Subject: Robot arm for our laser welding cells

We run welding cells in several fabrication plants, and our own fitters repair them. We need a floor-standing six-axis robot arm that carries a fibre-fed laser welding head, 300 a year.

The arm must carry 12 kg at the tool flange and reach 1,540 mm from its vertical axis to the wrist centre, to the nearest 10 mm. Each cell has two tables, 180° apart, and the fully extended arm should swing between them within 1.5 s. It must turn at least 140° either side of straight ahead. With the fibre connected, the head must tilt 110° down and 35° up from the forearm's line, and turn 80° either way about its flange.

The head weighs about 4 kg, bolts on by four M6 threads on a 56 × 36 mm rectangle, and has a QBH fibre, four 6 mm hoses and a control lead. The fibre must not bend tighter than 150 mm radius in motion or 100 mm at rest, and light reflected from the work must not go straight back into it.

The tool face must be ISO 9409-1-50-4-M6, because other tools go on it too. Our floor plates have M16 anchors on a 290 mm square. Arm and head together may weigh 200 kg, which is what our hoists lift. Supply is 220 V, 4.5 kW. The controller and the laser source stand in their own cabinets.

The cells are dusty and get splashed, so we ask for IP54. A damaged cable set has to be replaceable on the shop floor without crimping or soldering, and the axes' zero positions must be recoverable without measuring equipment. Positions must survive a power cut. If an axis overruns at full speed, we accept replacing a small part but not a main one.

**Design reasoning**

## What the load asks of each axis

The worst static case is the arm stretched level with 12 kg. Shoulder to flange is then about 1.49 m. Link masses are estimates: upper arm 30 kg, elbow 19, forearm 15, wrist 3. Head and bracket take about 4.8 kg of the payload, centred 0.19 m beside the J6 axis and 0.24 m from J5. The rest sits at the flange. The hanging fibre conduit may add 6 N m at the wrist.

| Axis | Motor | Ratio | Holding torque needed | Rated torque | Speed |
|---|---|---|---|---|---|
| J1 | 2.4 kW | 89.5 | none | 490 N m (reducer) | 199°/s |
| J2 | 2.4 kW | 121 | about 600 | 7.7 × 121 × 0.85 = 790 | 159°/s |
| J3 | 1 kW | 105 | about 190 | 3.2 × 105 × 0.85 = 285 | 199°/s |
| J4 | 400 W | 70 | about 28 | 54 (reducer) | 392°/s |
| J5 | 200 W | 80 | about 28 | 0.64 × 80 × 0.75 = 38 | 272°/s |
| J6 | 200 W | 50 | about 15 | 17 (reducer) | 520°/s |

J6 is nearly used up by the head alone. Another 12 kg tool must keep its centre within 17 / 118 N = 0.144 m of the J6 axis, and within about 37 / 118 = 0.31 m of the J5 axis.

For the table swing, inertia about J1 is roughly 95 kg m². A peak of 1,220 N m gives 12.8 rad/s², so 180° takes 3.14 / 3.48 + 3.48 / 12.8 = 1.2 s. The same swing tilts J2's bearings by about 75 kg m² × 12.8 = 960 N m, which their maker must confirm.

## Fibre outside, leads inside

| Choice | Taken | Alternative | Why it loses |
|---|---|---|---|
| Fibre | outside, in a 32 mm conduit with the four hoses and the head's lead | through a hollow wrist | a 90° bend at 150 mm radius needs 150 mm beyond the J5 axis; the flange is at 120 |
| J1 drive | hollow reducer, motor 120 mm aside | solid reducer, motor on the axis | leads round a 240 mm column would need 670 mm of travel for ±160° |
| Upper arm | one beam at the side | two cheeks | a second pair of bearings in line, though at rest the overhang tilts J2's bearings by only 49 kg × 9.81 × 0.07 m = 34 N m |
| Wrist motors | across the fork, with belts | on the J5 axis | a motor would reach 60 + 112 = 172 mm from the middle, against 99 with belt covers |

The fibre conduit has a slack loop behind the base for J1 and J2, 1,040 mm between two clips for J3 and J4, and a 1,400 mm bow for J5 and J6. A flared cuff on the fibre plug limits the bend there. While the fibre is fitted, the controller holds J4 and J6 to ±90°.

## J1's bearing limits J2

J1's reducer also carries the overturning moment. Its bearings allow 1,764 N m in normal starts and stops, and twice that in an emergency. J2 could deliver 2,300 N m, so the controller holds it to 1,300 in programmed moves. The estimated tilt is then 1,590 N m, and J2 still reaches top speed in 2.78 / 10.3 = 0.27 s. That tilt leaves under a tenth of the limit spare, on estimated masses and before J1's own turning adds to it; combined moves must be worked out, and J2 held lower if they need it. An emergency stop gives about 2,750. A larger reducer would need a turret ring wider than 240 mm.

## Iron inboard, aluminium outboard

Base, turret and upper arm are ductile iron; the 200 kg limit allows it. An aluminium arm of the same section would bend more than twice as far. At its slimmest the arm is about 96 × 70 mm with 7 mm walls. Under J2's full peak it sees 2.3 million N mm × 48 / 2.1 million mm⁴ = 53 N/mm². A crash into J2's buffer doubles that; even the softest grade yields only at about 220. From the elbow outward every kilogram loads J2 and J3, so those housings are aluminium.

| Pieces | Material | Process |
|---|---|---|
| Base, turret | ductile iron | sand cast, milled |
| Upper arm | ductile iron | cored sand casting, stress relieved, seats machined |
| Elbow housing, forearm tube, fork, wrist body | aluminium A356, T6 | sand cast, machined |
| Belt covers | aluminium A356 | sand cast, rim faced |
| Connector box, its lid, brackets | steel DC01 | laser cut, bent or welded where needed |
| Elbow lid, hatch, plug cover, rating plate | aluminium 5052-H32 | laser cut |
| Four spur gears | 42CrMo4, tempered | turned, finish-hobbed |
| Turret cap, cable tube, trunnion | steel C45 | turned |
| Bevel shaft, tool flange | 42CrMo4 | turned, milled or drilled; the shaft's bearing journal ground |
| J1 stop post | S355 | turned, left soft |
| Roll ring, cable sleeve, bearing housing | 6061-T6 | turned |
| Head bracket plates | 6061-T6 | sawn, milled or drilled |
| Cable liner; zero marks | acetal | turned; laser cut |

At 300 a year, sand casting gives closed, cored housings without permanent moulds. It asks for draft, rounded inside corners and 3 mm of stock on machined faces. The spur gears are hobbed after tempering, so no later quench distorts them. J1's mesh carries at most 3 × 7.7 / 0.032 = 720 N, at the motor's own peak.

Motors, reducers, bearings, seals, belts, mitre gears, plugs, conduits and clips are bought.

## A head that doesn't look back along its beam

The bracket's end face is cut 10° aslant, so the reflection misses the fibre when the J6 axis is square to the work. In any other pose, programs must keep the beam off square. Its tail has 30 mm corners and stays within 39.4 mm of the J6 axis. Square corners would reach √(35² + 38²) = 52 mm and hit the forearm with the wrist bent down.

## Twelve leads through a turning column

The leads rise through a 42 mm liner that turns with the turret. The shortest is free for 920 mm, so 160° twists it by 174°/m; the leads are rated for 180. In the forearm the wrist's four leads lie in a spiral: 190° / 1.07 m = 178°/m, and less once J4 has its stops. Split rubber bushes grip and seal the leads at each end.

Both harnesses arrive finished, with plugs that pass every bore on their way. Each motor's power and encoder plugs differ in size, so they can't be swapped.

## Overruns and lost zeros

J1 runs against a polyurethane sleeve on a steel post, which bends at about 50 kN and is then driven out and renewed. At 0.146 m that is 7,300 N m, and with the arm stretched it tilts J2's bearings by 7,300 × 75 / 95 = 5,760 N m. Their maker must allow that, or the post must be thinner. J2 and J3 meet polyurethane buffers 2° beyond their ranges, with an estimated 265 J and 90 J. J2's buffer then presses with about 38 kN; at 0.12 m that is 4,560 N m, above the 2 × 1,764 = 3,528 that J1's bearings bear in an emergency. J2 needs longer, softer buffers, which may cost some range. J4, J5 and J6 have no hard stops, only the controller's limits. They need dogs and renewable buffers: on J4 and J6 just past ±90° while the fibre is fitted, and within a full circle for other tools; on J5 soon enough to keep bracket and cuff clear of the forearm, which costs some travel.

A gauge pin finds five axes, and a blade in two notches finds J5. Each only has to find the right motor turn; J5's is 360 / 80 = 4.5°. After a change of motor or belt the pin or blade sets the zero alone, and the error from its play has yet to be worked out. A battery in the rear box keeps the encoders' counts, and a second socket takes the fresh pack before the old one is removed.

## Assembly and service

The J1 reducer goes into the turret, and the turret onto the base, bolted from below. The J2 drive, upper arm and finished elbow follow. The forearm is built complete with its wrist and bolted to the roll ring. Then come the main harness, covers, head and fibre conduit. The wrist harness enters from the open end of the forearm tube, so changing it means unbolting the forearm.

## Check against the brief

| Target | Verdict |
|---|---|
| 12 kg | met, within the lever limits above |
| Reach 1,540 mm | met: 170 + 670 + √(110² + 690²) = 1,539 |
| Table swing 1.5 s | 1.2 s estimated, 1.3 s with J1 held to 900 N m for the supply; to be tested |
| Base turn 140° | met: 160° |
| Tilt 110° down, 35° up | the axis reaches 130° and 40°, of which J5's stops may take at most 20° and 5°; missed where the fibre bends too tightly |
| Head turn 80° | the axis reaches 90°; missed in the same poses |
| Fibre 150 mm moving, 100 at rest | missed in corners of the travel |
| Reflection | 10° tilt with the J6 axis square to the work, to be tested; in other poses it rests with the programs |
| Tool face, floor holes, head screws | met: four M6 on a 50 mm circle; 18 mm holes on a 290 mm square; M6 screws on 56 × 36 mm |
| 200 kg | met on an estimate of 176 kg |
| 220 V, 4.5 kW | missed at J1's peak, which alone takes 1,220 × 3.48 / 0.85 = 5.0 kW. The controller must cap the total draw of the motors, rated 6.6 kW together; with 900 N m J1 takes 3.7 kW and still swings in 1.3 s |
| IP54 | to be tested |
| Cable change without crimping | met; the wrist set needs the forearm off |
| Zero without instruments | met for lost counts; open after a change of motor or belt |
| Positions through a power cut | met, by battery: 3,600 mAh / 0.3 mA = 12,000 h |
| Overrun | J1 open until J2's bearings are confirmed; J3 to be tested; missed on J2, which overloads J1's bearings, and on J4 to J6, which have no stops |
| 300 a year | processes suit it |

The fibre is the main weakness. With the wrist far bent and the head turned, the bow is estimated to tighten to 105 mm, and to 83 beside the fork's clamp in one corner; over the elbow the conduit falls to about 95 with J3 folded right back. Programs must avoid those poses, and the conduit's stiffness must be measured. To free the whole travel, the fork's clamp must swivel and the conduit's lengths on both sides of it be worked out anew; longer ones sweep more room. At 130° down the bracket clears the forearm by only a few millimetres. The J3 stops are part of the elbow housing. On its plain wall of 9 to 11 mm, and with a 24 mm web under the rear stop, their roots would be loaded near their limit in a full-speed crash. The wall behind them is therefore 15 mm thick and the web 36, which makes them (15 / 11)² = 1.9 and (36 / 24)² = 2.3 times as strong in bending. They must still be inspected after such a crash.

The model that follows doesn't yet have the new conduit run, J2 buffers or J4 to J6 stops. All three hold up its release, since they decide the fibre's life or the shape of castings.

design.py (build123d, millimetres) builds the pieces and their assembly, and ends with product, the parts list, where each made piece names the folder of its shop programs. Its other words: bodies: what moves as one, the first standing still; joins: how the copies of a body hold; joints: a tree, each at 0 in the pose drawn; couples: gears, screws, belts and cables; cables: drawn only; order: each copy with the way it comes from, and how far; show: about six seconds of the product at work; stands: false if it is held, hung or bolted down; mounted: what a wall, door or bench holds; yearly: how many are made in a year; spec: the ratings, loads, sizes and flows of such a product; drives: what moves each axis; tools: tool points with their payload; unit: two parts of one bought reducer or screw. Part 1 of 5:

FILE: design.py
"""Six-axis laser welding arm: 12 kg payload, 1,540 mm reach, with a fibre laser head on an angle bracket."""

import math
from functools import cache
from typing import NamedTuple

from build123d import *


# ---------------------------------------------------------------- axes and pose
SHOULDER_AHEAD, SHOULDER_HIGH = 170, 430
UPPER_ARM, ELBOW_OFFSET, FOREARM, WRIST = 670, 110, 690, 120
ARM_LEAN, ELBOW_DIP, WRIST_BEND = 1, 45, 41  # degrees: back from upright, down from square, down from straight


# ---------------------------------------------------------------- standards
class Metric(NamedTuple):
    pitch: float
    clear: float
    head: float
    socket: float
    counterbore: float


M = {3: Metric(0.5, 3.4, 5.5, 2.5, 6.5), 4: Metric(0.7, 4.5, 7, 3, 8), 5: Metric(0.8, 5.5, 8.5, 4, 10),
     6: Metric(1, 6.6, 10, 5, 11), 8: Metric(1.25, 9, 13, 6, 14), 10: Metric(1.5, 11, 16, 8, 18)}
KEYS = {10: (3, 1.4), 11: (4, 1.8), 14: (5, 2.3), 19: (6, 2.8)}  # DIN 6885 by shaft: width, depth in the hub
GLAND_PITCH, SEAL_WASHER, SEAL_FITTED = 1.5, 1.5, 1.2  # a sealing washer is squeezed by 20%
STOCK, DRAFT, TALL_DRAFT = 3, 2, 1.2  # sand castings: machining stock, and draft in degrees
BLEND, SMALL_BLEND = 5, 3  # radii in the inside corners of castings
LEAD, CORD_LEAD = 0.5, 1  # lead-in chamfer of seats and spigots, and of the seats that an O-ring enters
PLAY = 0.04  # comes off a spigot that slides into an H7 seat
PRESS = 0.02  # interference of a bearing's tight ring: N7 in a bore, m5 on a journal
SNUG = 0.004  # on a ground 10 mm journal: k5
PIN_SLIP = 0.05  # a dowel's free end enters a hole that is reamed with the stock oversize reamer
HUB_PIN_SLIP = 0.1  # the next oversize, where two dowels and a pilot enter at once
PIN_LAND, PIN_FLANK = 1.8, 30  # a diamond pin: width of its two lands, and the angle of the flats to the line between them
PIN_OVER, PIN_UNDER, PIN_RELIEF = 0.02, 0.02, (6.6, 1)  # its shank is ground p6 and its head f7, with a relief between: diameter, width
FLOAT = 0.2  # end play of a piece that is shut in behind a screwed joint, so that the joint seats first
GAP = 0.4  # on diameter, between the turning parts of a bought unit
CORD, CORD_GROOVE = 2, (1.6, 2.8)  # O-rings: cord; depth and width of the groove, 20% squeeze
WAYS = {"+X": ((0, 1, 0), (1, 0, 0)), "-X": ((0, -1, 0), (-1, 0, 0)), "+Y": ((-1, 0, 0), (0, 1, 0)),
        "-Y": ((1, 0, 0), (0, -1, 0)), "+Z": ((1, 0, 0), (0, 0, 1)), "-Z": ((1, 0, 0), (0, 0, -1))}
CENTRE = ((0, 0),)


def facing(way, x=0, y=0, z=0):
    """The plane through a point that looks along an axis."""
    return Plane((x, y, z), *WAYS[way])


def polar(radius, angle):
    return radius * math.cos(math.radians(angle)), radius * math.sin(math.radians(angle))


def ring(count, circle, start=0):
    return tuple(polar(circle / 2, start + 360 * k / count) for k in range(count))


def corners(wide, high):
    return tuple((u * wide / 2, v * high / 2) for u, v in ((1, 1), (-1, 1), (-1, -1), (1, -1)))


def clusters(*rows):
    """Three like groups of holes; a row is a radius and its angles from the group's middle."""
    return tuple(polar(radius, middle + angle) for middle in (90, 210, 330) for radius, angles in rows for angle in angles)


class Bolts(NamedTuple):
    """A set of like screws: thread, length, and where they stand on their face."""
    size: int
    length: int
    spots: tuple


class Pins(NamedTuple):
    """A set of like dowels: diameter, length, how deep they are pressed into the piece that carries them, where they stand, and their free ends' play."""
    d: int
    length: int
    pressed: int
    spots: tuple
    slip: float = PIN_SLIP


# ---------------------------------------------------------------- bought drives
class Servo(NamedTuple):
    """Lengths run back from the flange's face; the shaft stands out in front. The sockets are the power socket's thread, the encoder's, and the width over both.
    An angled power socket stands so far off the cap, and looks toward the flange."""
    frame: int
    flange: int
    flute: int
    pilot: tuple
    bolts: Bolts
    stator: int
    brake: int
    length: int
    cap: int
    collar: tuple
    shaft: tuple
    sockets: tuple
    angled: int = 0


SERVO_110 = Servo(110, 12, 21, (95, 5), Bolts(8, 25, ring(4, 130, 45)), 128, 172, 226, 84, (24, 6), (19, 55), (23, 17, 62), 30)
SERVO_80 = Servo(80, 10, 18, (70, 3), Bolts(6, 20, ring(4, 90, 45)), 100, 136, 172, 64, (24, 4), (19, 35), (17, 12, 44))
SERVO_400W = Servo(60, 8, 12, (50, 3), Bolts(4, 16, ring(4, 70, 45)), 66, 92, 126, 44, (18, 10), (14, 30), (12, 8, 40))
SERVO_200W = Servo(60, 8, 12, (50, 3), Bolts(4, 12, ring(4, 70, 45)), 52, 78, 112, 44, (14, 12), (11, 24.5), (12, 8, 40))


class Cycloid(NamedTuple):
    """A solid cycloidal reducer. Each pair is a diameter and its end, from the seat of the case toward the arm; grease is the recess in the carrier's face."""
    body: tuple
    flange: tuple
    nose: tuple
    carrier: tuple
    grease: int
    case_bolts: Bolts
    arm_bolts: Bolts
    arm_pins: Pins
    motor: Servo
    motor_face: int
    ratio: int


J2_UNIT = Cycloid((160, -26), (190, 22), (158, 40), (140, 45), 56, Bolts(8, 35, ring(16, 175, 11.25)),
                  Bolts(8, 35, clusters((49, (-27, -9, 9, 27)), (34, (-13, 13)))), Pins(10, 40, 14, (polar(49, 30), polar(49, 270)), HUB_PIN_SLIP), SERVO_110, -126, 121)
J3_UNIT = Cycloid((133, -24), (159, 18), (128, 34), (110, 39), 40, Bolts(6, 30, ring(16, 146, 11.25)),
                  Bolts(6, 30, clusters((37, (-19, 0, 19)), (25, (-14, 14)))), Pins(8, 32, 12, (polar(38, 30), polar(38, 270)), HUB_PIN_SLIP), SERVO_80, -122, 105)
DRAW_BOLT, DRAW_GRIP = Bolts(6, 40, CENTRE), 30  # holds an input gear on its motor's shaft
INPUT_SEAL, INPUT_SEAL_SUNK, INPUT_STEM, INPUT_HOLE = (38, 52, 8), 22, 24, 42  # seals and bearings: bore, outside, width

# J1: hollow cycloidal reducer of size 50C; heights above the floor
J1_FOOT, J1_FLANGE_LOW, J1_SEAT, J1_TOP, J1_GEAR_LOW, J1_HUB_TOP = 194, 236, 252, 262, 266, 300
J1_CARRIER, J1_PILOT, J1_FLANGE, J1_COLLAR, J1_HOLLOW, J1_RATIO = 150, 184, 222, 88, 54, 32.54
J1_CARRIER_BOLTS, J1_CASE_BOLTS = Bolts(10, 30, ring(8, 120, 22.5)), Bolts(8, 30, ring(8, 204, 22.5))
J1_CARRIER_PIN, J1_CASE_PIN = Pins(8, 20, 10, ((60, 0),)), Pins(8, 20, 10, ((-102, 0),))
J1_BEARING, J1_SEAL = (60, 78, 10), (50, 65, 8)
J1_MOTOR_FACE = 322

# J4: hollow strain-wave unit of size 32; lengths forward from the neck's face
J4_PILOT, J4_CASE, J4_OUTPUT, J4_SPIGOT, J4_COLLAR, J4_TAIL = (112, -14), (140, 24), (112, 30), (80, 34), (66, -26), (45, -54)
J4_HOLLOW, J4_RATIO, J4_SEAL = 36, 30, (45, 58, 7)
J4_CASE_BOLTS, J4_OUTPUT_BOLTS = Bolts(5, 35, ring(12, 126, 15)), Bolts(5, 20, ring(8, 96))
ROLL_PIN = Pins(6, 35, 22, (polar(48, 22.5),))  # through the roll ring, into the reducer and the forearm

# J5: strain-wave unit of size 20; lengths outward from its seat in the cheek
J5_FLANGE, J5_BODY, J5_OUTPUT, J5_RATIO = (93, 6), (72, -26), (62, -30), 80
J5_CASE_BOLTS, J5_OUTPUT_BOLTS = Bolts(4, 12, ring(8, 82, 22.5)), Bolts(5, 16, ring(8, 44, 22.5))
J5_SEAL, J5_BEARING, J5_PIN = (72, 85, 8), (55, 72, 9), Pins(4, 10, 5, ((22, 0),))

# J6: flat strain-wave unit of size 20; lengths from the nose toward the tool
J6_PILOT, J6_CASE, J6_OUTPUT, J6_RATIO = (50, -4), (70, 24), (50, 31), 50
J6_CASE_BOLTS, J6_OUTPUT_BOLTS = Bolts(3, 30, ring(10, 62)), Bolts(4, 20, ring(8, 41, 22.5))
J6_PIN = J5_PIN._replace(spots=((20.5, 0),))
J6_PLUG = (16, 8)  # shuts the output's centre hole: thread, length


# ---------------------------------------------------------------- gears and belts
class Spur(NamedTuple):
    module: float
    teeth: int
    width: int
    bore: int
    hub: tuple = ()
    bolts: Bolts = None

    @property
    def tip(self):
        return self.module * (self.teeth + 2)


J1_GEAR, J1_PINION = Spur(2, 88, 14, J1_BEARING[0], bolts=Bolts(5, 20, ring(6, 74))), Spur(2, 32, 16, SERVO_110.shaft[0], (38, 51))
PINION_SCREW, PINION_WASHER, PINION_RECESS = (6, 14), (6.6, 28, 3), (32, 5)  # they draw the J1 pinion against its motor's collar
J4_GEAR, J4_PINION = Spur(1.5, 70, 12, J4_TAIL[0], bolts=Bolts(4, 18, ring(4, 56, 45))), Spur(1.5, 30, 14, SERVO_400W.shaft[0], (28, 23))
J1_MOTOR_ASIDE = J1_GEAR.module * (J1_GEAR.teeth + J1_PINION.teeth) / 2
J4_MOTOR_ABOVE = J4_GEAR.module * (J4_GEAR.teeth + J4_PINION.teeth) / 2
BACKLASH, PRESSURE_ANGLE = 0.04, 20
MITRE_MODULE, MITRE_TEETH, MITRE_FACE, MITRE_HUB, MITRE_BACK, MITRE_BORE = 1.5, 20, 6, (24, 18), 28, 10
MITRE_KEY, MITRE_KEY_AT, MITRE_KEY_SUNK, MITRE_SCREW, MITRE_WASHER = 10, 21, 1.8, (4, 10), (4.3, 14, 1.5)
SHAFT_BEARING, SHAFT_COLLAR, SHIM, SHAFT_TIP = (10, 22, 6), 13, 5, 13
SHAFT_SEAL, SEAL_BOSS = (SHAFT_COLLAR, 22, 5), (30, 10)
BELT_PITCH, BELT_WIDTH, BELT_BACK, J5_BELT, J6_BELT = 5, 9, 1.6, 440, 570  # HTD 5M
PULLEY_TEETH, PULLEY_D, PULLEY_WIDTH, PULLEY_FLANGE = 30, 46.6, 13, (52, 1.5)
PULLEY_GROOVE = (2.16, 1.6, 6, 0.45)  # HTD 5M: depth, root radius, flare of the flanks in degrees, tip radius
PULLEY_KEY = 10

# ---------------------------------------------------------------- base
PLATE, PLATE_THICK, PLATE_CORNER = 344, 20, 28
CONE_FOOT, CONE_NECK, CONE_TOP, NECK_TOP, BASE_WALL = 280, 226, 180, 226, 10
DECK_LOW, DECK_TOP, DECK_HOLE, WELL = 176, 200, 50, 194
RIB_ANGLE, RIB_FOOT, RIB_TOP, RIB_THICK = 32, 192, 97, 11
ANCHORS, ANCHOR_HOLE, ANCHOR_PAD = corners(290, 290), 18, (38, 22)
DECK_HOLES, DECK_SCREW = ring(4, 170, 45), (6, 8)  # they hold the casting on the mill, and are then shut
FLOOR, FLOOR_AT, FLOOR_SUNK = (283, 307, 2, 70), 12, 6  # width, length, thickness, corner
FLOOR_BOLTS = Bolts(4, 8, tuple((side * x, FLOOR_AT - y) for side in (-1, 1) for x, y in ((107, -107), (134, 44), (92, 148))))
TUNNEL_WIDE, TUNNEL_TOP, TUNNEL_WALL, CABLE_PORT = 166, 161, 14, 112
STOP_POST_AT, POST_SEAT, POST_SOCKET, POST_PAD = 146, 180, 38, (58, 64)  # radius, height and depth of the post's socket
POST_D, POST_COLLAR, STOP_SLEEVE = 30, (40, 4), (56, 40)
TUBE_FLANGE, TUBE_BORE, TUBE_TOP, TUBE_CORD_AT = (70, 4), 46, 317, 10
LINER, LINER_BORE, LINER_LOW, LINER_RIM = 45, 42, 172, 2
OUTLET_HIGH, OUTLET_PLUG = 146, (8, 8)  # the J1 reducer's grease outlet, in the cone's side
OUTLET_AT, OUTLET_WAY, OUTLET_RECESS, OUTLET_RIB = 62, 6, 14, (16, 9)  # its radius under the carrier; the rib: width, and the metal round the way

BOX_SIZE, BOX_MIDDLE, BOX_SHEET, BOX_BEND, LID_SHEET, SPACER = (166, 158), 83, 1.5, 2, 2, 70
BOX_DEEP = BOX_SHEET + SPACER
LID_FOAM, LID_RIM = (6, 4), 2  # width and thickness of the lid's tape; how far both overhang the walls
BOX_WALL = BOX_DEEP - 0.65 * LID_FOAM[1]  # the spacers stop the lid with the foam squeezed by 35%
EARTH_BOLT = Bolts(6, 12, ((-66, 0),))
BOX_BOLTS = Bolts(6, 12, corners(132, 112))
BOX_GLANDS = {32: (48, 38), 20: (10, 38)}  # thread: place across and along the roof
POWER_AT, SIGNAL_AT, LID_CLIP_AT = (0, 32), (0, -16), (0, -58)  # on the lid
POWER_FLANGE, POWER_BODY, POWER_WINDOW, POWER_BACK = (113, 43, 4), (93, 43, 29), (86, 35), 12  # heavy-duty bulkhead housing, size 16B
POWER_BOLTS, SIGNAL_THREAD = Bolts(4, 12, corners(103, 32)), 32
BOARD, BOARD_HOLES, BOARD_AT, STANDOFF = (70, 44, 1.6), corners(62, 36), (35, 39), 8
BOARD_SOCKETS = ((-24, 6), (-24, -7), (23, 0))  # the pack, a spare pack, the encoders
BATTERY, BATTERY_HOLES, BATTERY_AT = (54, 24, 20), ((0, 18), (0, -18)), (-31, 39)
COLLAR, COLLAR_SLIT, COLLAR_HOLES, COLLAR_SCREW = (50, 78, 19), 2, ring(2, 64), Bolts(6, 20, ((0, 0),))  # the harness's clamp, behind the lid
RATING_PLATE, RATING_PLATE_AT = (62, 32, 0.8), (46, 38)

# ---------------------------------------------------------------- turret
RING, RING_LOW, RING_TOP, RING_EDGE, SKIRT_BORE, CHAMBER_TOP = 240, 228, 294, 6, 226, 284
LUG_HIGH, LUG_APART, LUG_REACH, LUG_D = 238, 136, 152, 20
CAP_SEAT, CAP_PILOT, CAP_FLANGE, CAP_HUB = 296, (88, -8), (110, 8), (80, 17)
CAP_NECK, CAP_CORD_AT, CAP_CUP, CAP_RELIEF = (63, 44), -4, (56, 30), (60.6, 27, 30)  # the neck is threaded M63 x 1.5; the cup: bore, floor
GLAND_NUT, GLAND_MOUTH, GLAND_SQUEEZE = (70, 11, 3), 44, 2.5  # across flats, thread, flange
CAP_BOLTS = Bolts(4, 16, ring(6, 99))
PINION_POCKET, MOTOR_PAD_THICK = 76, 26
J2_SEAT, HOUSING, HOUSING_BAND, HOUSING_END = -64, 192, 26, (146, 8)
PEDESTAL_X = (-58, 30)
PEDESTAL = ((-64, 288), (-80, 410), (-170, 430), (-214, 356), (-200, 292), (-112, 284))  # y, z
PEDESTAL_POCKET, PEDESTAL_WEB = ((-80, 306), (-92, 398), (-170, 416), (-199, 354), (-189, 306)), 16
J1_DOG, J1_DOG_AT, J1_DOG_ROOT = (34, 58, 26), (-143, 221), (64, 22, 226, 240)  # the root: width, length, underside, top
J2_CONTACTS, J2_STOP_AT, J2_BUFFER = (147, -82), 120, (36, 30, 8)  # the arm's angles where its dog meets a buffer; their radius; diameter, length, stud
J2_STOP_REACH, J2_STOP_FACE = -100, 40
J2_STOP_BACKS = (((10, -146), (10, -106)), ((132, -84), (92, -100), (84, -38)))  # the rest of each lug's outline, from the axis
J2_STOP_LEG = (16, -62, -32)  # under the rear lug: thickness, front, back
HARNESS_AT, HARNESS_BRACKET, HARNESS_SHEET = (-35, 98, 358), (70, 64, 104), 3  # conduit's end; width, foot, height
HARNESS_BOLTS = Bolts(6, 12, ((-12, 103), (14, 103)))

# ---------------------------------------------------------------- upper arm
ARM_BACK, ARM_CREASE, ARM_PARTING, ARM_BEVEL, ARM_WALL = -203, -177, -143, 15, 7
ARM_ROWS = ((8, 73, -110), (80, 62, -113), (200, 53, -126), (330, 48, -133), (450, 47, -128), (570, 51, -118), (664, 59, -112))  # z, half width, inner face
ARM_RIB = (44, 8)  # thickens the inner wall behind the dog of J2
ARM_GATE = (22, 28)  # the pad under the shoulder hub where the runner is cut off
ARM_RAMPS, ARM_HOLLOW, ARM_WINDOWS, ARM_WINDOW = (110, 572), (104, 574), (178, 335, 500), 36  # the windows carry the core


class Hub(NamedTuple):
    z: int
    d: int
    outer: int
    inner: int
    recess: int
    plug: tuple


J3_SEAT = -72
SHOULDER_HUB, ELBOW_HUB, HUB_RECESS = Hub(0, 150, -148, -106, 120, (11, -19)), Hub(UPPER_ARM, 124, -145, -108, 92, (2, 10)), 8
J2_DOG, J2_DOG_REACH, J2_DOG_HOLES = 36, -62, ((-79, 120), (-79, 108))  # the holes in its front take a pad that shortens the range
J3_DOG, J3_DOG_ANGLE, J3_DOG_REACH = (34, 40, 8), 152, -77  # width, length, corner
CLAMP_HEIGHTS, CLAMP_PAD, CLAMP_WIDE, CLAMP_BAND, TRUNK_X = (138, 545), (80, 30, 3), 28, 54, -236
CLAMP_BOLTS = Bolts(5, 16, ((-33, 0), (33, 0)))
TRUNK, LASER_CONDUIT = 42, 32
FIBRE_BEND, FIBRE_BEND_AT_REST = 150, 100  # the QBH fibre's least radius, moving and at rest
FLOOR_LOOP_AT, FLOOR_LOOP_R = (260, 445, 18), 170  # the laser conduit's slack behind the base
CLIP_HEIGHTS, CLIP_EAR, CLIP_BEHIND = (250, 520), (50, 28, 10), 78  # the laser conduit's guides stand on ears behind the arm
CLIP_BAND, CLIP_WIDE, CLIP_AXIS, CLIP_FOOT, CLIP_PLAY, CLIP_RIB, CLIP_BOLT = 40, 20, 28, 5, 1, 1.5, Bolts(5, 12, CENTRE)

# ---------------------------------------------------------------- elbow
ELBOW_WIDE, ELBOW_FRONT, ELBOW_REAR, ELBOW_TOP, ELBOW_EDGE, ELBOW_WALL, ELBOW_FLOOR = 140, -120, 50, 244, 26, 9, 84
BARREL, NECK, NECK_FACE, NECK_ROOT = 164, 144, -140, (132, -56)
J4_MOTOR_FACE, J4_CHAMBER, PINION_BOSS = -82, -94, (62, -130)
TOP_PADS, TOP_PADS_AT, TOP_PAD = corners(96, 82), -37, (16, 252, 34)  # crown, its height, foot
ELBOW_GLAND_AT, ELBOW_THREAD, J3_GLAND_AT, J3_THREAD, J4_VENT_AT = (-14, 182), 40, (20, 134), 32, (-107, 85)
ELBOW_NUT_SEAT = (48, 5)  # a cored hexagon holds the lock nut while the trunk's fitting is screwed in: across flats, and the wall that is left
J3_CONTACTS, J3_STOP_AT, J3_BUFFER = (75, -61), 104, (28, 20, 6)  # as for J2, forward from the elbow's upright
J3_STOP_RADII, J3_STOP_ENDS, J3_STOP_REACH, J3_STOP_RAMP = (86, 122), (22, 0), -105, 46  # the rear stop runs down to the wall in a ramp
J3_STOP_WEB, J3_STOP_WEB_THICK = ((50, 38), (72, 38), (82, 90), (50, 90)), 36  # y, z; ties the rear stop's overhang to the barrel
J3_STOP_WALL, J3_STOP_WALL_SPAN = ((-70, -90), (-44, -90), (-44, -66), (-55, -66), (-55, 90), (-70, 90)), (60, 125)  # x, y; z: thickens the side wall to 15 behind the stops, and joins the junction's boss
ELBOW_LID, ELBOW_LID_MIDDLE = (140, 166, 3), 160
ELBOW_LID_BOLTS = Bolts(4, 12, tuple((u * 65.5, v * 52) for u in (-1, 1) for v in (-1, 0, 1)))

# The wrist's leads plug in on a bracket behind J4. Its sizes count from the J4 axis, on the two bosses that carry it
JUNCTION_AT, JUNCTION_BOSS, JUNCTION_BOLTS = -64, 14, Bolts(5, 12, ((-44, 6), (44, 6)))
JUNCTION_SHEET, JUNCTION_LONG, JUNCTION_WIDE, JUNCTION_LOW, JUNCTION_TOPS, JUNCTION_EARS, JUNCTION_CORNER = 2, 64, 68, -24, (20, 30), (106, -14), 6  # the ears: width, lower edge
JUNCTION_HOLE, SOCKET_ROW, SOCKET_PLACES = 26, (6, 30), {"J5": (-10, -27), "J6": (10, 27)}  # the row: height of its middle, slope; along it, power and encoder

# ---------------------------------------------------------------- forearm; lengths along it count from the elbow
ROLL_RING, ROLL_RING_SUNK, SLEEVE = 22, 12, (34, 29, 3, -64)
TUBE_START, TUBE_FLANGE_THICK, TUBE_END, TUBE_D, TUBE_WALL = -NECK_FACE + J4_OUTPUT[1] + ROLL_RING, 10, 372, (100, 92), 7
TUBE_BOLTS, FORK_BOLTS = Bolts(6, 20, ring(8, 122, 22.5)), Bolts(6, 30, ring(6, 54))
TUBE_MOUTH, TUBE_FLOOR, FORK_SPIGOT, FORK_HOLE = 68, 12, (72, 4), 36
FORK_PIN = Pins(6, 16, 8, ((0, 27),))
FORK_START, FORK_R, FORK_SIDE, FORK_SEAT, FORK_GAP, FORK_CROTCH = 450, 60, 68, 60, 94, 594
FORK_ROOM, FORK_ROOM_SPAN = (108, 104), (412, 586)
J5_MOTOR_AT, J6_MOTOR_AT = (FOREARM - (belt - PULLEY_TEETH * BELT_PITCH) / 2 for belt in (J5_BELT, J6_BELT))
MOTOR_PLATE, MOTOR_WINDOW, PLATE_BOLTS, PLATE_SLOT = (72, 92, 4), (68, 64), Bolts(4, 10, corners(52, 78)), 4
COVER_SCREW, COVER_SCREWS_AT, COVER_ANGLES = (4, 20), 54, (45, 90, 135, 225, 270, 315)  # two at each round end, two in the middle
BLACK_COVER, FAR_COVER = (66, 61, 31, 8), (60, 60, 27, 12)  # radius of rim and crown, depth, edge
COVER_WALL, COVER_GRIP, COVER_RIM, SCALLOP = 4, 12, 13, 12
HATCH, HATCH_AT, HATCH_OPENING, HATCH_BOLTS = (80, 104, 2), 508, (56, 80), Bolts(3, 8, corners(64, 88))
PLUG_COVER, PLUG_COVER_AT, PLUG_OPENING = (114, 136, 2), 512, (94, 116)  # under the fork
PLUG_COVER_BOLTS = Bolts(3, 8, corners(104, 116) + ((52, 0), (-52, 0)))
FORK_CLIP_AT, FORK_CLIP_TURN, FORK_CLIP_SEAT = (-16, -578), -35, (32, 60, 10)  # the seat runs out at the crotch and into the hatch's

# ---------------------------------------------------------------- ways of the leads
# A lane is a lead's place in the section of its way. Rubber bushes with one hole a lead grip and seal them, and they twist between one bush and the next.
BUSH, BUSH_PINCH, BUSH_FLANGE = 12, 0.6, (6, 3)  # the flange: how much wider, and its thickness
# Each is a screened torsion lead for 180 degrees a metre either way: power has three phases, earth and the brake's pair; an encoder's has three pairs.
POWER, ENCODER = 0, 1  # a lead's number in every pair of sizes, lanes, sockets and plugs
LEAD_D = {"J1": (13, 6), "J2": (13, 6), "J3": (10, 6), "J4": (8, 6), "J5": (8, 6), "J6": (8, 6)}
WRIST_LEAD_D = {"J5": (6.5, 5), "J6": (6.5, 5)}  # the wrist's own harness, from the junction bracket on
J1_LANES = {"J1": ((0.5, -14), (-11.5, -13)), "J2": ((13, -5.5), (-8, -5.5)), "J3": ((13, 9), (-17, 4)), "J4": ((-7.5, 4), (-13, 12)), "J5": ((3, 3), (-5.5, 17)), "J6": ((4, 16), (-17, -4.5))}
ARM_LANES = {"J3": ((10.5, -1), (-12, -3)), "J4": ((-2, -1.5), (-11, 6)), "J5": ((3.5, -11), (-4, 12)), "J6": ((6, 10), (-7, -10.5))}
J3_LANES, J4_LANES = {"J3": ((-4, 0), (6.5, 0))}, {"J5": ((3, -3), (-4.5, -4.5)), "J6": ((-3, 3), (4.5, 4.5))}
SLACK_R, SLACK_AT = 26, 32  # the turns of the two thin leads in the box: radius, and their middle from the base's face
LOOP_WAY = ((26, 84, 97), (71, 40, 97), (96, -35, 41), (12, -104, 29), (-86, -58, 33), (-74, 70, 29), (-1, 74, 34), (31, 35, 62))  # round the base
ARCH_WAY = ((6, -8, 385), (27, 0, 425), (80, 90, 426), (62, 123, 381), (29, 118, 356))  # from the turret's gland to the trunk
SPIRAL_R, SPIRAL_PITCH, SPIRAL_TURNS, SPIRAL_START, SPIRAL_TIGHT = 32, 12.5, 4.25, 130, 0.8  # in the forearm tube; the first turn's angle; how much closer the lanes lie
SPIRAL_LEAD = ((0, 0, -74), (0, 0, -50), (-10, -17, -40), (0, -37, -32), (23, -34, -6), (SPIRAL_R, -16, -3), (SPIRAL_R, 0, 0))  # poles of the curve from the axis into the first turn
LOOP_TWIST, TRUNK_TWIST, SPIRAL_TWIST = -75, 105, 90  # degrees of lay, which turn each lead toward its plug

# ---------------------------------------------------------------- mastering
# A gauge pin through two reamed holes, or at J5 a blade in two notches, finds each axis within one turn of its motor; the encoder gives the rest.
# J1, J4, J5 and J6 are pinned at their zero, J2 leaning back, and J3 with the forearm square to the upper arm.
GAUGE_PIN, GAUGE_EAR = 6, (20, 14)  # the ears: width, thickness
J1_GAUGE_AT, J2_GAUGE_ANGLE = polar(104, 45), -60

# ---------------------------------------------------------------- wrist and tool
WRIST_D, WRIST_SIDE, WRIST_BORE, WRIST_WEB, NOSE, NOSE_FACE = 96, 45, 60, 8, 72, -56
NOSE_BORE, NOSE_THROAT = 40, 36
BEARING_AT = MITRE_BACK + SHIM
TOOL_FLANGE, TOOL_RECESS, TOOL_SEAT, TOOL_SUNK = 63, (31.5, 6), 2, 20  # ISO 9409-1-50-4-M6
TOOL_BOLTS, TOOL_PIN = Bolts(6, 14, ring(4, 50, 45)), (6, 12, ((0, 25),))
ZERO_BLOCK, ZERO_BLOCK_HOLES, ZERO_BLOCK_PIN = (22, 56, 8), ((-5.5, 21), (5.5, 21)), (4, -22)
ZERO_TAB, ZERO_TAB_HOLES, ZERO_NOTCH = (16, 26, 8), ((0, 7), (0, -7)), 3
ZERO_SCREW = (3, 14)
BRACKET_WIDE, BRACKET_THICK, BRACKET_TAIL, BRACKET_REACH, BRACKET_SEAT, HEAD_TILT = 70, 15, 38, 126, 3, 10
BRACKET_CORNER = 30  # of the tail, which swings past the fork when the wrist is bent right down
HEAD_PLATE, HEAD_PLATE_RISE = (104, 12), 14
END_BOLTS, HEAD_BOLTS = Bolts(6, 20, ((-26, 0), (0, 0), (26, 0))), Bolts(6, 20, tuple((u, v - 46) for u, v in corners(56, 36)))

# The head: x across, y from its back face, z from the bracket. A block is its width, its two ends and its two heights.
HEAD_BACK, HEAD_CROWN, HEAD_CAP = (88, -36, 0, -76, 14), (72, -99, -36, -1, 14), (46, -92, -38, 14, 23)
HEAD_SCANNER, HEAD_FOCUS, HEAD_DRAWER = (124, -116, -36, -69, -1), (78, -121, -57, -112, -69), (74, -125, -66, -89, -74)
HEAD_SIDE, FIBRE_Y, BEAM_Y, BEAM_D, MIRROR_Z = 10, -62, -89, 26, -34
COLLIMATOR, FIBRE_PLUG, NOZZLE, AIR_KNIFE = (40, 84, 101), (18, 12, 200), (44, -130), (24, -39, -122)
HEAD_SCREW, CROWN_SCREWS, PLATE_SCREW_AT, PLATE_SEAM = (7, 3, 3), ((-29, -91), (29, -91)), (32, 0), (1, 0.5)  # the heads that show: diameter, height, socket; the seam: width, depth
WATER_PORTS, HEAD_SOCKET, HEAD_PLUG, CUFF = ((-50, -33), (-88, -36)), (30, -56), 30, (38, 16, 24)  # the cuff: diameter, floor, length to its tail
CUFF_RIB_AT, CUFF_TAIL = 20, 36


# ================================================================ ways of drawing
class Cut(NamedTuple):
    """A machined feature. It starts on a plane that looks out of the metal; "above" is the stock that stands over that plane."""
    kind: str
    on: Plane
    d: float
    depth: float
    spots: tuple = CENTRE
    above: float = 0
    cored: float = 0
    high: float = 0
    corner: float = 0
    pitch: float = 0

    @property
    def drill_depth(self):
        return self.depth + 3 * self.pitch


def faced(on, wide, high, above=STOCK):
    """A face that stands free, so that the cutter may run out on all sides."""
    return Cut("face", on, wide, 0, above=above, high=high, corner=1)


def pocket(on, wide, high, corner, depth, above=0):
    return Cut("pocket", on, wide, depth, above=above, high=high, corner=corner)


def bored(on, d, depth, cored=0, above=0, spots=CENTRE):
    return Cut("bore", on, d, depth, spots, above, cored)


def seat(on, d, depth, cored=0, lead=LEAD):
    """An H7 bore with a lead-in."""
    return Cut("seat", on, d, depth, cored=cored, corner=lead)


def drilled(on, d, depth, spots=CENTRE, above=0):
    return Cut("drill", on, d, depth, spots, above)


def reamed(on, d, depth, spots=CENTRE):
    return Cut("ream", on, d, depth, spots, pitch=0.5)


def pin_seats(on, pins):
    """The holes that dowels are pressed into, down to their floor."""
    return reamed(on, pins.d, pins.pressed, pins.spots)


def pin_holes(on, pins, depth=0):
    """The holes that the free ends of dowels slide into, with a lead-in."""
    return reamed(on, pins.d + pins.slip, depth or pins.length - pins.pressed + 1, pins.spots)._replace(corner=LEAD)


def in_jig(cut):
    """A blind hole that is reamed in the drill jig has its full size down to the drill's point."""
    return cut._replace(pitch=0)


def cleared(on, bolts, depth):
    return drilled(on, M[bolts.size].clear, depth, bolts.spots)


def sunk(on, bolts, depth, above=0):
    return Cut("counterbore", on, M[bolts.size].counterbore, depth, bolts.spots, above)


def tapped(on, size, depth, spots=CENTRE):
    return Cut("tap", on, size, depth, spots, pitch=M[size].pitch if size in M else GLAND_PITCH)


def threaded(on, bolts, grip):
    """The tapped holes for screws that clamp a thickness of grip: two pitches deeper than the tips."""
    return tapped(on, bolts.size, math.ceil(bolts.length - grip + 2 * M[bolts.size].pitch), bolts.spots)


def lathed(on, points):
    """The solid that an outline of (radius, height) sweeps about a plane's normal."""
    outline = Wire.make_polygon([(r, 0, z) for r, z in points])
    return on.location * Solid.revolve(Face(outline), 360, Axis.Z)


def rounded(on, wide, high, corner):
    with BuildSketch(on) as sketch:
        RectangleRounded(wide, high, corner)
    return sketch.sketch


def shaped(on, points, corner=0):
    with BuildSketch(on) as sketch:
        turning = sum(a[0] * b[1] - b[0] * a[1] for a, b in zip(points, (*points[1:], points[0])))
        Polygon(*(points if turning > 0 else points[::-1]), align=None)
        if corner:
            fillet(sketch.vertices(), corner)
    return sketch.sketch


def disc(on, d):
    with BuildSketch(on) as sketch:
        Circle(d / 2)
    return sketch.sketch


def stadium(on, apart, d):
    with BuildSketch(on) as sketch:
        SlotCenterToCenter(apart, d)
    return sketch.sketch


def machine(cuts):
    """Takes machined features out of the part that is being built."""
    tools = []
    for cut in cuts:
        r, top, low = cut.d / 2, cut.above, -cut.depth
        mouth = [(r + cut.corner + 1, 1), (r, -cut.corner)] if cut.corner else [(r, 1)]
        for u, v in cut.spots:
            on = cut.on.shift_origin(cut.on.from_local_coords((u, v, 0)))
            if cut.high:
                tools.append(Solid.extrude(rounded(on.offset(low), cut.d, cut.high, cut.corner).face(), on.z_dir * (top - low)))
            elif cut.kind == "seat":
                tools.append(lathed(on, [(0, 0), (r + cut.corner, 0), (r, -cut.corner), (r, low), (0, low)]))
            elif cut.pitch:
                core = r - cut.pitch / 2 if cut.kind == "tap" else r - 0.1
                tools.append(lathed(on, [(0, 1), *mouth, (r, low), (core, low), (core, -cut.drill_depth), (0, -cut.drill_depth)]))
            elif cut.kind in ("ream", "blind drill"):
                tools.append(lathed(on, [(0, 1), *mouth, (r, low), (r - 0.1, low), (0, low - 0.6 * (r - 0.1))]))
            else:
                tools.append(lathed(on, [(0, top), (r, top), (r, low), (0, low)]))
    add(tools, mode=Mode.SUBTRACT)


class Turned(NamedTuple):
    """A stepped round piece along z. From start, each step of the outside and of the bore is (diameter, end)."""
    start: float
    outside: tuple
    bore: tuple = ()
    edge: float = LEAD

    def contour(self, inside=False):
        """(radius, z) along one side, with every edge that stands out broken."""
        steps, sign = (self.bore, -1) if inside else (self.outside, 1)
        points, low = [], self.start
        for k, (d, high) in enumerate(steps):
            rise = [sign * (d - steps[n][0]) / 2 if 0 <= n < len(steps) else 9 for n in (k - 1, k + 1)]
            first, last = (self.edge * (d > 0 and step > self.edge) for step in rise)
            points += [(d / 2 - sign * first, low)] + [(d / 2, low + first)] * bool(first)
            points += [(d / 2, high - last)] * bool(last) + [(d / 2 - sign * last, high)]
            low = high
        return points

    @property
    def end(self):
        return self.outside[-1][1]


def turn(piece, on=Plane.XY, mode=Mode.ADD):
    """Revolves a stepped piece into the part that is being built."""
    inside = piece.contour(True) if piece.bore else [(0, piece.start), (0, piece.end)]
    add(lathed(on, piece.contour() + inside[::-1]), mode=mode)


def spin(on, points, blends=(), mode=Mode.ADD):
    """Revolves a cast outline of (radius, height); blends gives (index of a corner, radius)."""
    with BuildSketch(Plane(on.origin, on.x_dir, -on.y_dir)) as sketch:
        Polygon(*points, align=None)
        for k, radius in blends:
            fillet(sketch.vertices().sort_by_distance((*points[k], 0))[0], radius)
    revolve(sketch.sketch, Axis(on.origin, on.z_dir), mode=mode)


def boss(on, d, length, mode=Mode.ADD):
    """A round cast boss that ends on a plane and widens by its draft toward its root."""
    spin(on, [(0, -length), (d / 2 + draft(length), -length), (d / 2, 0), (0, 0)], [(2, min(2, d / 8))], mode)


def pad(on, wide, high, corner, length, mode=Mode.ADD, angle=DRAFT):
    """A square cast pad that ends on a plane and widens by its draft toward its root."""
    grow = draft(length, angle)
    loft([rounded(on.offset(-length), wide + 2 * grow, high + 2 * grow, corner + grow), rounded(on, wide, high, corner)], ruled=True, mode=mode)


def ridge(on, half):
    """Ends a casting a little over a plane that lies along the pull: it is highest on the plane's x axis, the parting."""
    roof = [(-2 * half, -draft(half)), (0, draft(half)), (2 * half, -draft(half)), (2 * half, 12), (-2 * half, 12)]
    extrude(shaped(Plane(on.origin, on.y_dir, on.x_dir), roof), 2 * half, both=True, mode=Mode.SUBTRACT)


def inside_corners(part):
    """The edges of a part where two faces meet in a hollow."""
    sides = {}
    for face in part.faces():
        for edge in face.edges():
            sides.setdefault(edge, []).append((face.normal_at(edge @ 0.5), edge % 0.5))
    return ShapeList(edge for edge, pair in sides.items() if len(pair) == 2 and pair[0][0].cross(pair[0][1]).dot(pair[1][0]) > 0.3)


def draft(length, angle=DRAFT):
    return length * math.tan(math.radians(angle))


def flats(on, across, length, mode=Mode.ADD):
    extrude(shaped(on, ring(6, across / math.cos(math.radians(30)))), length, mode=mode)


def key_slot(on, shaft, length, mode=Mode.SUBTRACT, less=0):
    """A keyway along +x of a plane, or with less the key that lies in it."""
    wide, deep = KEYS[shaft]
    top = shaft / 2 + deep - less
    extrude(shaped(on, [(0, -wide / 2), (top, -wide / 2), (top, wide / 2), (0, wide / 2)]), length, mode=mode)


def swung(angle, radius, ahead=0):
    """(y, z) from an axis along x: out along a ray that leans forward from upright by the angle, then square to it."""
    (up_, out), (down, on) = polar(radius, angle), polar(ahead, angle + 90)
    return -out - on, up_ + down


def buffer_seat(x, contact, radius, gap, centre=(0, 0)):
    """The face of a stop, parallel to the dog's flank when the dog stands at the angle of contact; a positive gap lies ahead of the dog."""
    y, z = swung(contact, radius, gap)
    return Plane((x, centre[0] + y, centre[1] + z), (1, 0, 0), (0, *swung(contact, 0, -gap)))


def cord_groove(d, z):
    deep, wide = CORD_GROOVE
    turn(Turned(z - wide / 2, ((d + 2, z + wide / 2),), ((d - 2 * deep, z + wide / 2),), 0), mode=Mode.SUBTRACT)


# ================================================================ base
BASE_REAR = facing("+Y", y=PLATE / 2, z=BOX_MIDDLE)
DECK_SEAT = facing("-Z", z=DECK_LOW + 2)
FLOOR_SEAT = facing("-Z", y=FLOOR_AT, z=FLOOR_SUNK)
POST_FACE = facing("+Z", y=STOP_POST_AT, z=POST_SEAT)
TUBE_FOOT = J1_FOOT - TUBE_FLANGE[1] - FLOAT
BASE_JIG = [drilled(facing("+Z", z=DECK_TOP), DECK_SCREW[0] - M[DECK_SCREW[0]].pitch, DECK_TOP - DECK_LOW + 1, DECK_HOLES)]
OUTLET_TOP = facing("+Z", -OUTLET_AT, 0, J1_FOOT)
OUTLET_MOUTH = facing("-X", ((CONE_FOOT - CONE_NECK) * (OUTLET_HIGH - PLATE_THICK - STOCK) / (CONE_TOP - PLATE_THICK - STOCK) - CONE_FOOT) / 2, 0, OUTLET_HIGH)
OUTLET_CUTS = [Cut("blind drill", OUTLET_MOUTH, OUTLET_PLUG[0] - 1.2, round(-OUTLET_MOUTH.origin.X) - OUTLET_AT + OUTLET_WAY / 2), tapped(OUTLET_MOUTH, OUTLET_PLUG[0], OUTLET_PLUG[1] + 3)]
BASE_CUTS = [
    faced(facing("-Z"), PLATE + 20, PLATE + 20, STOCK + 3),
    drilled(facing("-Z"), ANCHOR_HOLE, ANCHOR_PAD[1] + STOCK + 1, ANCHORS),
    pocket(FLOOR_SEAT.offset(FLOOR_SUNK), FLOOR[0] + 1, FLOOR[1] + 1, FLOOR[3], FLOOR_SUNK)._replace(cored=FLOOR[0] / 2),
    threaded(FLOOR_SEAT, FLOOR_BOLTS, FLOOR[2]),
    sunk(DECK_SEAT, J1_CARRIER_BOLTS, 0, STOCK),
    seat(facing("+Z", z=DECK_TOP), J1_CARRIER, DECK_TOP - J1_FOOT),
    bored(facing("+Z", z=J1_FOOT), TUBE_FLANGE[0] + 0.2, J1_FOOT - TUBE_FOOT),
    bored(facing("+Z", z=TUBE_FOOT), DECK_HOLE, TUBE_FOOT - DECK_LOW + 1),
    tapped(facing("+Z", z=DECK_TOP), DECK_SCREW[0], DECK_SCREW[1] + 2, DECK_HOLES),
    cleared(facing("+Z", z=J1_FOOT), J1_CARRIER_BOLTS, J1_FOOT - DECK_LOW + 1),
    bored(facing("+Z", z=ANCHOR_PAD[1]), ANCHOR_PAD[0] + 4, 0, above=STOCK, spots=ANCHORS),
    pin_seats(facing("+Z", z=J1_FOOT), J1_CARRIER_PIN),
    Cut("counterbore", OUTLET_TOP, OUTLET_RECESS, CORD_GROOVE[0]), drilled(OUTLET_TOP, OUTLET_WAY, J1_FOOT - OUTLET_HIGH),
    reamed(facing("+Z", z=NECK_TOP), GAUGE_PIN, 12, (J1_GAUGE_AT,)),
    bored(POST_FACE, POST_COLLAR[0] + 2, 0, above=STOCK), seat(POST_FACE, POST_D, POST_SOCKET + 6),
    faced(BASE_REAR, TUNNEL_WIDE + 24, 2 * BOX_MIDDLE + 12, STOCK + 3),
    bored(BASE_REAR, CABLE_PORT, TUNNEL_WALL + 6),
    tapped(BASE_REAR, BOX_BOLTS.size, TUNNEL_WALL + 8, BOX_BOLTS.spots + EARTH_BOLT.spots),
]

@cache
def base_room():
    """The hollow under the deck and in the cable tunnel"""
    foot, neck = CONE_FOOT / 2 - BASE_WALL, CONE_NECK / 2 - BASE_WALL
    with BuildPart() as room:
        spin(Plane.XY, [(0, -25), (foot + 2, -25), (foot, PLATE_THICK), (neck, DECK_LOW), (0, DECK_LOW)], [(3, 8)])
        length = PLATE / 2 - TUNNEL_WALL
        pad(facing("+Z", y=length / 2 - 3, z=TUNNEL_TOP - BASE_WALL), TUNNEL_WIDE - 2 * BASE_WALL - 6, length - 3, 4, TUNNEL_TOP - BASE_WALL + 25)
        boss(facing("-Z", y=STOP_POST_AT, z=POST_SEAT - POST_SOCKET), POST_PAD[0] - 4, 12, Mode.SUBTRACT)
        wide, wall = OUTLET_RIB
        pad(facing("-Z", wall - OUTLET_AT - foot / 4, 0, OUTLET_HIGH - wall), foot / 2, wide, wide / 2 - 1, DECK_LOW - OUTLET_HIGH + wall + 1, Mode.SUBTRACT)
        fillet(room.edges(Select.NEW), SMALL_BLEND)
    return room.part


@cache
def base_outside():
    foot, neck = CONE_FOOT / 2, CONE_NECK / 2
    with BuildPart() as base:
        pad(facing("+Z", z=PLATE_THICK), PLATE - 2, PLATE - 2, PLATE_CORNER, PLATE_THICK + STOCK)
        fillet(base.edges().group_by(Axis.Z)[-1], 4)
        spin(Plane.XY, [(0, 0), (foot + 9, 0), (foot + 8, PLATE_THICK - 1), (foot, PLATE_THICK + 3), (neck, CONE_TOP), (neck - draft(NECK_TOP - CONE_TOP), NECK_TOP),
                        (WELL / 2, NECK_TOP), (WELL / 2 - draft(NECK_TOP - DECK_TOP), DECK_TOP), (0, DECK_TOP)], [(3, 8), (5, 2), (7, 3)])
        for angle in (side * RIB_ANGLE + quarter * 90 for quarter in (-1, 0, 2) for side in (-1, 1)):
            sections = [rounded(Plane.XY.rotated((0, 0, angle)).shift_origin((*polar((reach + 100) / 2, angle), 0)).offset(z), reach - 100, thick, 3)
                        for z, reach, thick in ((PLATE_THICK - 2, RIB_FOOT, RIB_THICK + 1), (RIB_TOP, 124, RIB_THICK - 3))]
            loft(sections, ruled=True)
        length = PLATE / 2 + STOCK - 60
        pad(facing("+Z", y=60 + length / 2 - 1, z=TUNNEL_TOP), TUNNEL_WIDE - 2, length, 4, TUNNEL_TOP + STOCK, angle=TALL_DRAFT)
        pad(facing("+Z", y=PLATE / 2 - 3 - POST_PAD[1] / 2, z=POST_SEAT + STOCK), *POST_PAD, 12, POST_SEAT + STOCK - TUNNEL_TOP + 2)
        for x, y in ANCHORS:
            boss(facing("+Z", x, y, ANCHOR_PAD[1] + STOCK), ANCHOR_PAD[0], 8)
        fillet(inside_corners(base), BLEND)
    return base.part


def make_base():
    with BuildPart() as base:
        add(base_outside())
        add(base_room(), mode=Mode.SUBTRACT)
        machine(BASE_CUTS + BASE_JIG)
        machine(OUTLET_CUTS)
    return base.part


POST = Turned(-POST_SOCKET, ((POST_D + PRESS, 0), POST_COLLAR, (POST_D, POST_COLLAR[1] + STOP_SLEEVE[1])), edge=1)


def make_stop_post():
    """The dog of J1 meets the post's sleeve at 162 degrees either way. The sleeve takes a slow overrun; at full speed and reach
    the post bends too, at about 50 kN, and is then driven out from below and renewed"""
    with BuildPart() as post:
        turn(POST)
    return post.part


CABLE_TUBE = Turned(0, (TUBE_FLANGE, (J1_HOLLOW - 0.1, TUBE_CORD_AT + 6), (J1_SEAL[0], TUBE_TOP - TUBE_FOOT)), ((TUBE_BORE, TUBE_TOP - TUBE_FOOT),))


def make_cable_tube():
    """Stands still in the J1 reducer, its flange bonded into the deck; an O-ring in the carrier's bore keeps the grease out of the base"""
    with BuildPart() as tube:
        turn(CABLE_TUBE)
        cord_groove(J1_HOLLOW, TUBE_CORD_AT)
    return tube.part


LINER_TOP = CAP_SEAT + CAP_CUP[1] + LINER_RIM
CABLE_LINER = Turned(LINER_LOW, ((LINER, TUBE_TOP + 1), (J1_SEAL[0] + 2.1, LINER_TOP - LINER_RIM), (CAP_CUP[0] - 0.4, LINER_TOP)), ((LINER_BORE, LINER_TOP),))


def make_cable_liner():
    """Pressed into the turret's cap. It turns with the leads, carries their bush, and keeps them off the standing tube and the deck"""
    with BuildPart() as liner:
        turn(CABLE_LINER)
    return liner.part


class Flat(NamedTuple):
    """A laser-cut plate: its size, corner radius, holes as (diameter, places, length of the slot), and windows as (width, height, place)."""
    wide: float
    high: float
    thick: float
    corner: float
    holes: tuple = ()
    windows: tuple = ()


WINDOW_CORNER = 2


def cut_flat(plate):
    with BuildPart() as flat:
        with BuildSketch():
            RectangleRounded(plate.wide, plate.high, plate.corner)
            for d, spots, slot in plate.holes:
                with Locations(*spots):
                    SlotCenterToCenter(slot, d, mode=Mode.SUBTRACT) if slot else Circle(d / 2, mode=Mode.SUBTRACT)
            for wide, high, spot in plate.windows:
                with Locations(spot):
                    RectangleRounded(wide, high, WINDOW_CORNER, mode=Mode.SUBTRACT)
        extrude(amount=plate.thick)
    return flat.part


def shifted(spots, at):
    return tuple((at[0] + u, at[1] + v) for u, v in spots)


BOX_LONG, BOX_OUTER = BOX_SIZE[1] - 2 * BOX_SHEET, BOX_BEND + BOX_SHEET
BOX_HOLES = ((CABLE_PORT, CENTRE, 0), (M[BOX_BOLTS.size].clear, BOX_BOLTS.spots + EARTH_BOLT.spots, 0))
STANDOFF_SPOTS, STANDOFF_D = shifted(BOARD_HOLES, BOARD_AT) + shifted(BATTERY_HOLES, BATTERY_AT), 4.2
ROOF_HOLES, SHELF_HOLES = tuple((size + 0.5, (spot,), 0) for size, spot in BOX_GLANDS.items()), ((STANDOFF_D, STANDOFF_SPOTS, 0),)


def make_connector_box():
    """A channel that lies with its back against the base. Roof and floor are TIG-welded to it along their whole seams, before coating."""
    with BuildPart() as box:
        with BuildSketch(facing("-Y")):
            with Locations((0, BOX_WALL)):
                RectangleRounded(BOX_SIZE[0], 2 * BOX_WALL, BOX_OUTER)
                RectangleRounded(BOX_SIZE[0] - 2 * BOX_SHEET, 2 * (BOX_WALL - BOX_SHEET), BOX_BEND, mode=Mode.SUBTRACT)
                Rectangle(BOX_SIZE[0], BOX_WALL, align=(Align.CENTER, Align.MIN), mode=Mode.SUBTRACT)
        extrude(amount=BOX_LONG / 2, both=True)
        machine([drilled(facing("+Z", z=BOX_SHEET), d, BOX_SHEET, spots) for d, spots, _ in BOX_HOLES])
    return box.part


def box_end(holes):
    """Its y runs out from the base."""
    with BuildPart() as end:
        with BuildSketch() as outline:
            Rectangle(BOX_SIZE[0], BOX_WALL, align=(Align.CENTER, Align.MIN))
            fillet(outline.vertices().group_by(Axis.Y)[0], BOX_OUTER)
        extrude(amount=BOX_SHEET)
        machine([drilled(facing("+Z", z=BOX_SHEET), d, BOX_SHEET, spots) for d, spots, _ in holes])
    return end.part


def make_box_roof():
    return box_end(ROOF_HOLES)


def make_box_floor():
    return box_end(SHELF_HOLES)


BOX_LID = Flat(*(size + 2 * LID_RIM for size in BOX_SIZE), LID_SHEET, 4,
               ((M[BOX_BOLTS.size].clear, BOX_BOLTS.spots + COLLAR_HOLES, 0), (M[POWER_BOLTS.size].clear, shifted(POWER_BOLTS.spots, POWER_AT), 0),
                (M[CLIP_BOLT.size].clear, (LID_CLIP_AT,), 0), (SIGNAL_THREAD + 0.5, (SIGNAL_AT,), 0)), ((*POWER_WINDOW, POWER_AT),))
FLOOR_PLATE = Flat(*FLOOR, ((M[FLOOR_BOLTS.size].clear, FLOOR_BOLTS.spots, 0),))
NAME_PLATE = Flat(*RATING_PLATE, 3)
BARE_BOARD = Flat(*BOARD, 2, ((3.2, BOARD_HOLES, 0),))


def make_base_floor():
    """Shuts the base from below"""
    return cut_flat(FLOOR_PLATE)


def make_box_lid():
    return cut_flat(BOX_LID)


def make_rating_plate():
    return cut_flat(NAME_PLATE)


def make_battery_board():
    return cut_flat(BARE_BOARD)


# ================================================================ turret
def drive_seats(unit, case, motor):
    """What a housing needs for a cycloidal reducer on one face and its motor on the other."""
    servo, deep = unit.motor, 2 - unit.body[1]
    return [seat(case, unit.body[0], deep, unit.body[0] - 2 * STOCK, CORD_LEAD),
            threaded(case, unit.case_bolts, unit.flange[1]),
            seat(motor, servo.pilot[0], servo.pilot[1] + 1),
            seat(motor.offset(-servo.pilot[1] - 1), INPUT_SEAL[1], INPUT_SEAL_SUNK - servo.pilot[1] - 1, INPUT_HOLE - 2 * STOCK),
            bored(motor.offset(-INPUT_SEAL_SUNK), INPUT_HOLE, 6, INPUT_HOLE - 2 * STOCK),
            threaded(motor, servo.bolts, servo.flange)]


def drive_room(unit, case, waist):
    """The cored grease chamber between a reducer and its motor, with a print at each end"""
    body, deep, wall, hole = unit.body[0] / 2 - STOCK, unit.body[1] - 5, unit.motor_face + INPUT_SEAL_SUNK + 5, INPUT_HOLE / 2 - STOCK
    spin(case, [(0, unit.motor_face - 25), (hole, unit.motor_face - 25), (hole, wall), (waist[1] / 2, wall), (waist[0] / 2, deep - 28), (body, deep), (body, 25), (0, 25)],
         [(3, 6), (4, 12), (5, 4)])


J2_CASE = facing("-X", J2_SEAT, -SHOULDER_AHEAD, SHOULDER_HIGH)
J2_MOTOR = facing("+X", J2_SEAT - J2_UNIT.motor_face, -SHOULDER_AHEAD, SHOULDER_HIGH)
J1_MOTOR = facing("+Z", J1_MOTOR_ASIDE, 0, J1_MOTOR_FACE)
CAP_FACE = facing("+Z", z=CAP_SEAT)
TURRET_CLAMP_HOLES = tuple(polar(80, angle) for angle in (60, 150, 190, 300))  # they hold the casting on the mill, then take the grease plugs
TURRET_JIG = [tapped(facing("+Z", z=RING_TOP), 6, RING_TOP - CHAMBER_TOP + 2, TURRET_CLAMP_HOLES)]
J1_DRAIN = facing("-Z", J1_MOTOR_ASIDE + 24, 0, J1_TOP - 12)  # empties the pinion's pocket
J2_VENT = facing("+Y", J2_SEAT + HOUSING_BAND + 10, HOUSING / 2 + 3 - SHOULDER_AHEAD, SHOULDER_HIGH + 16)
J2_AXIS, J2_GAPS = (-SHOULDER_AHEAD, SHOULDER_HIGH), [side * (J2_DOG / 2 + J2_BUFFER[1]) for side in (1, -1)]
J2_BUFFER_FACES = [buffer_seat(J2_DOG_REACH - J2_BUFFER[0] / 2, contact, J2_STOP_AT, gap, J2_AXIS) for contact, gap in zip(J2_CONTACTS, J2_GAPS)]
J2_GAUGE = facing("-X", PEDESTAL_X[0], *shifted([swung(J2_GAUGE_ANGLE, J2_STOP_AT)], J2_AXIS)[0])
TURRET_PORTS = [tapped(J1_DRAIN, 6, 15), tapped(J2_VENT, 6, 10), drilled(J2_VENT, 5, 34), *(tapped(face, J2_BUFFER[2], 2 * J2_BUFFER[2]) for face in J2_BUFFER_FACES)]
CAP_BORE = seat(CAP_FACE, CAP_PILOT[0], CAP_SEAT - CHAMBER_TOP + 1, CAP_PILOT[0] - 2 * STOCK, CORD_LEAD)
TURRET_FOOT = RING_LOW - J1_DOG_AT[1] + J1_DOG[2] / 2  # the skirt is cast this much longer, to stand on the mill
TURRET_CUTS = [
    bored(facing("-Z", z=RING_LOW), RING + 2, 0, SKIRT_BORE - 2 * STOCK, TURRET_FOOT),
    bored(facing("-Z", z=RING_LOW), SKIRT_BORE, J1_SEAT - RING_LOW, J1_PILOT - 2 * STOCK),
    seat(facing("-Z", z=J1_SEAT), J1_PILOT, CHAMBER_TOP - J1_SEAT - 2, J1_PILOT - 2 * STOCK, CORD_LEAD),
    threaded(facing("-Z", z=J1_SEAT), J1_CASE_BOLTS, J1_SEAT - J1_FLANGE_LOW),
    pin_seats(facing("-Z", z=J1_SEAT), J1_CASE_PIN),
    reamed(facing("-Z", J1_GAUGE_AT[0], J1_GAUGE_AT[1], J1_SEAT), GAUGE_PIN, RING_TOP - J1_SEAT + 1),
    Cut("round face", CAP_FACE, CAP_FLANGE[0] + 4, 0, above=STOCK),
    CAP_BORE,
    tapped(CAP_FACE, CAP_BOLTS.size, CAP_SEAT - CHAMBER_TOP + 2, CAP_BOLTS.spots),
    pocket(J1_MOTOR, SERVO_110.frame + 10, SERVO_110.frame + 10, 12, 0, STOCK),
    seat(J1_MOTOR, SERVO_110.pilot[0], SERVO_110.pilot[1] + 1, PINION_POCKET - 2 * STOCK),
    bored(J1_MOTOR, PINION_POCKET, J1_MOTOR_FACE - J1_TOP),
    bored(J1_MOTOR.offset(J1_TOP - J1_MOTOR_FACE), *PINION_RECESS),
    threaded(J1_MOTOR, SERVO_110.bolts, SERVO_110.flange),
    threaded(facing("+Z", z=RING_TOP), HARNESS_BOLTS, HARNESS_SHEET),
    bored(J2_CASE, HOUSING + 4, 0, J2_UNIT.body[0] - 2 * STOCK, STOCK),
    pocket(J2_MOTOR, SERVO_110.frame + 12, SERVO_110.frame + 12, 12, 0, STOCK),
    *drive_seats(J2_UNIT, J2_CASE, J2_MOTOR),
    reamed(J2_GAUGE, GAUGE_PIN, GAUGE_EAR[1] + 1),
    *(tapped(facing(way, side * LUG_REACH, 0, LUG_HIGH), 10, 18, ((-LUG_APART / 2, 0), (LUG_APART / 2, 0))) for way, side in (("+X", 1), ("-X", -1))),
]


@cache
def turret_rooms():
    """The gear chamber of J1, with the pinion's pocket, and the grease chamber of J2"""
    skirt, chamber, cap = SKIRT_BORE / 2 - STOCK, J1_PILOT / 2 - STOCK, CAP_PILOT[0] / 2 - STOCK
    with BuildPart() as gears:
        spin(Plane.XY, [(0, RING_LOW - TURRET_FOOT - 25), (skirt, RING_LOW - TURRET_FOOT - 25), (skirt, J1_SEAT - STOCK), (chamber, J1_SEAT - STOCK), (chamber, CHAMBER_TOP),
                        (cap, CHAMBER_TOP), (cap, CAP_SEAT + 25), (0, CAP_SEAT + 25)], [(2, 3), (4, 2)])
        boss(facing("-Z", J1_MOTOR_ASIDE, 0, J1_TOP + STOCK), PINION_POCKET - 2 * STOCK - 4, J1_MOTOR_FACE - J1_TOP + 22)
    with BuildPart() as grease:
        drive_room(J2_UNIT, J2_CASE, (96, 72))
    return gears.part, grease.part
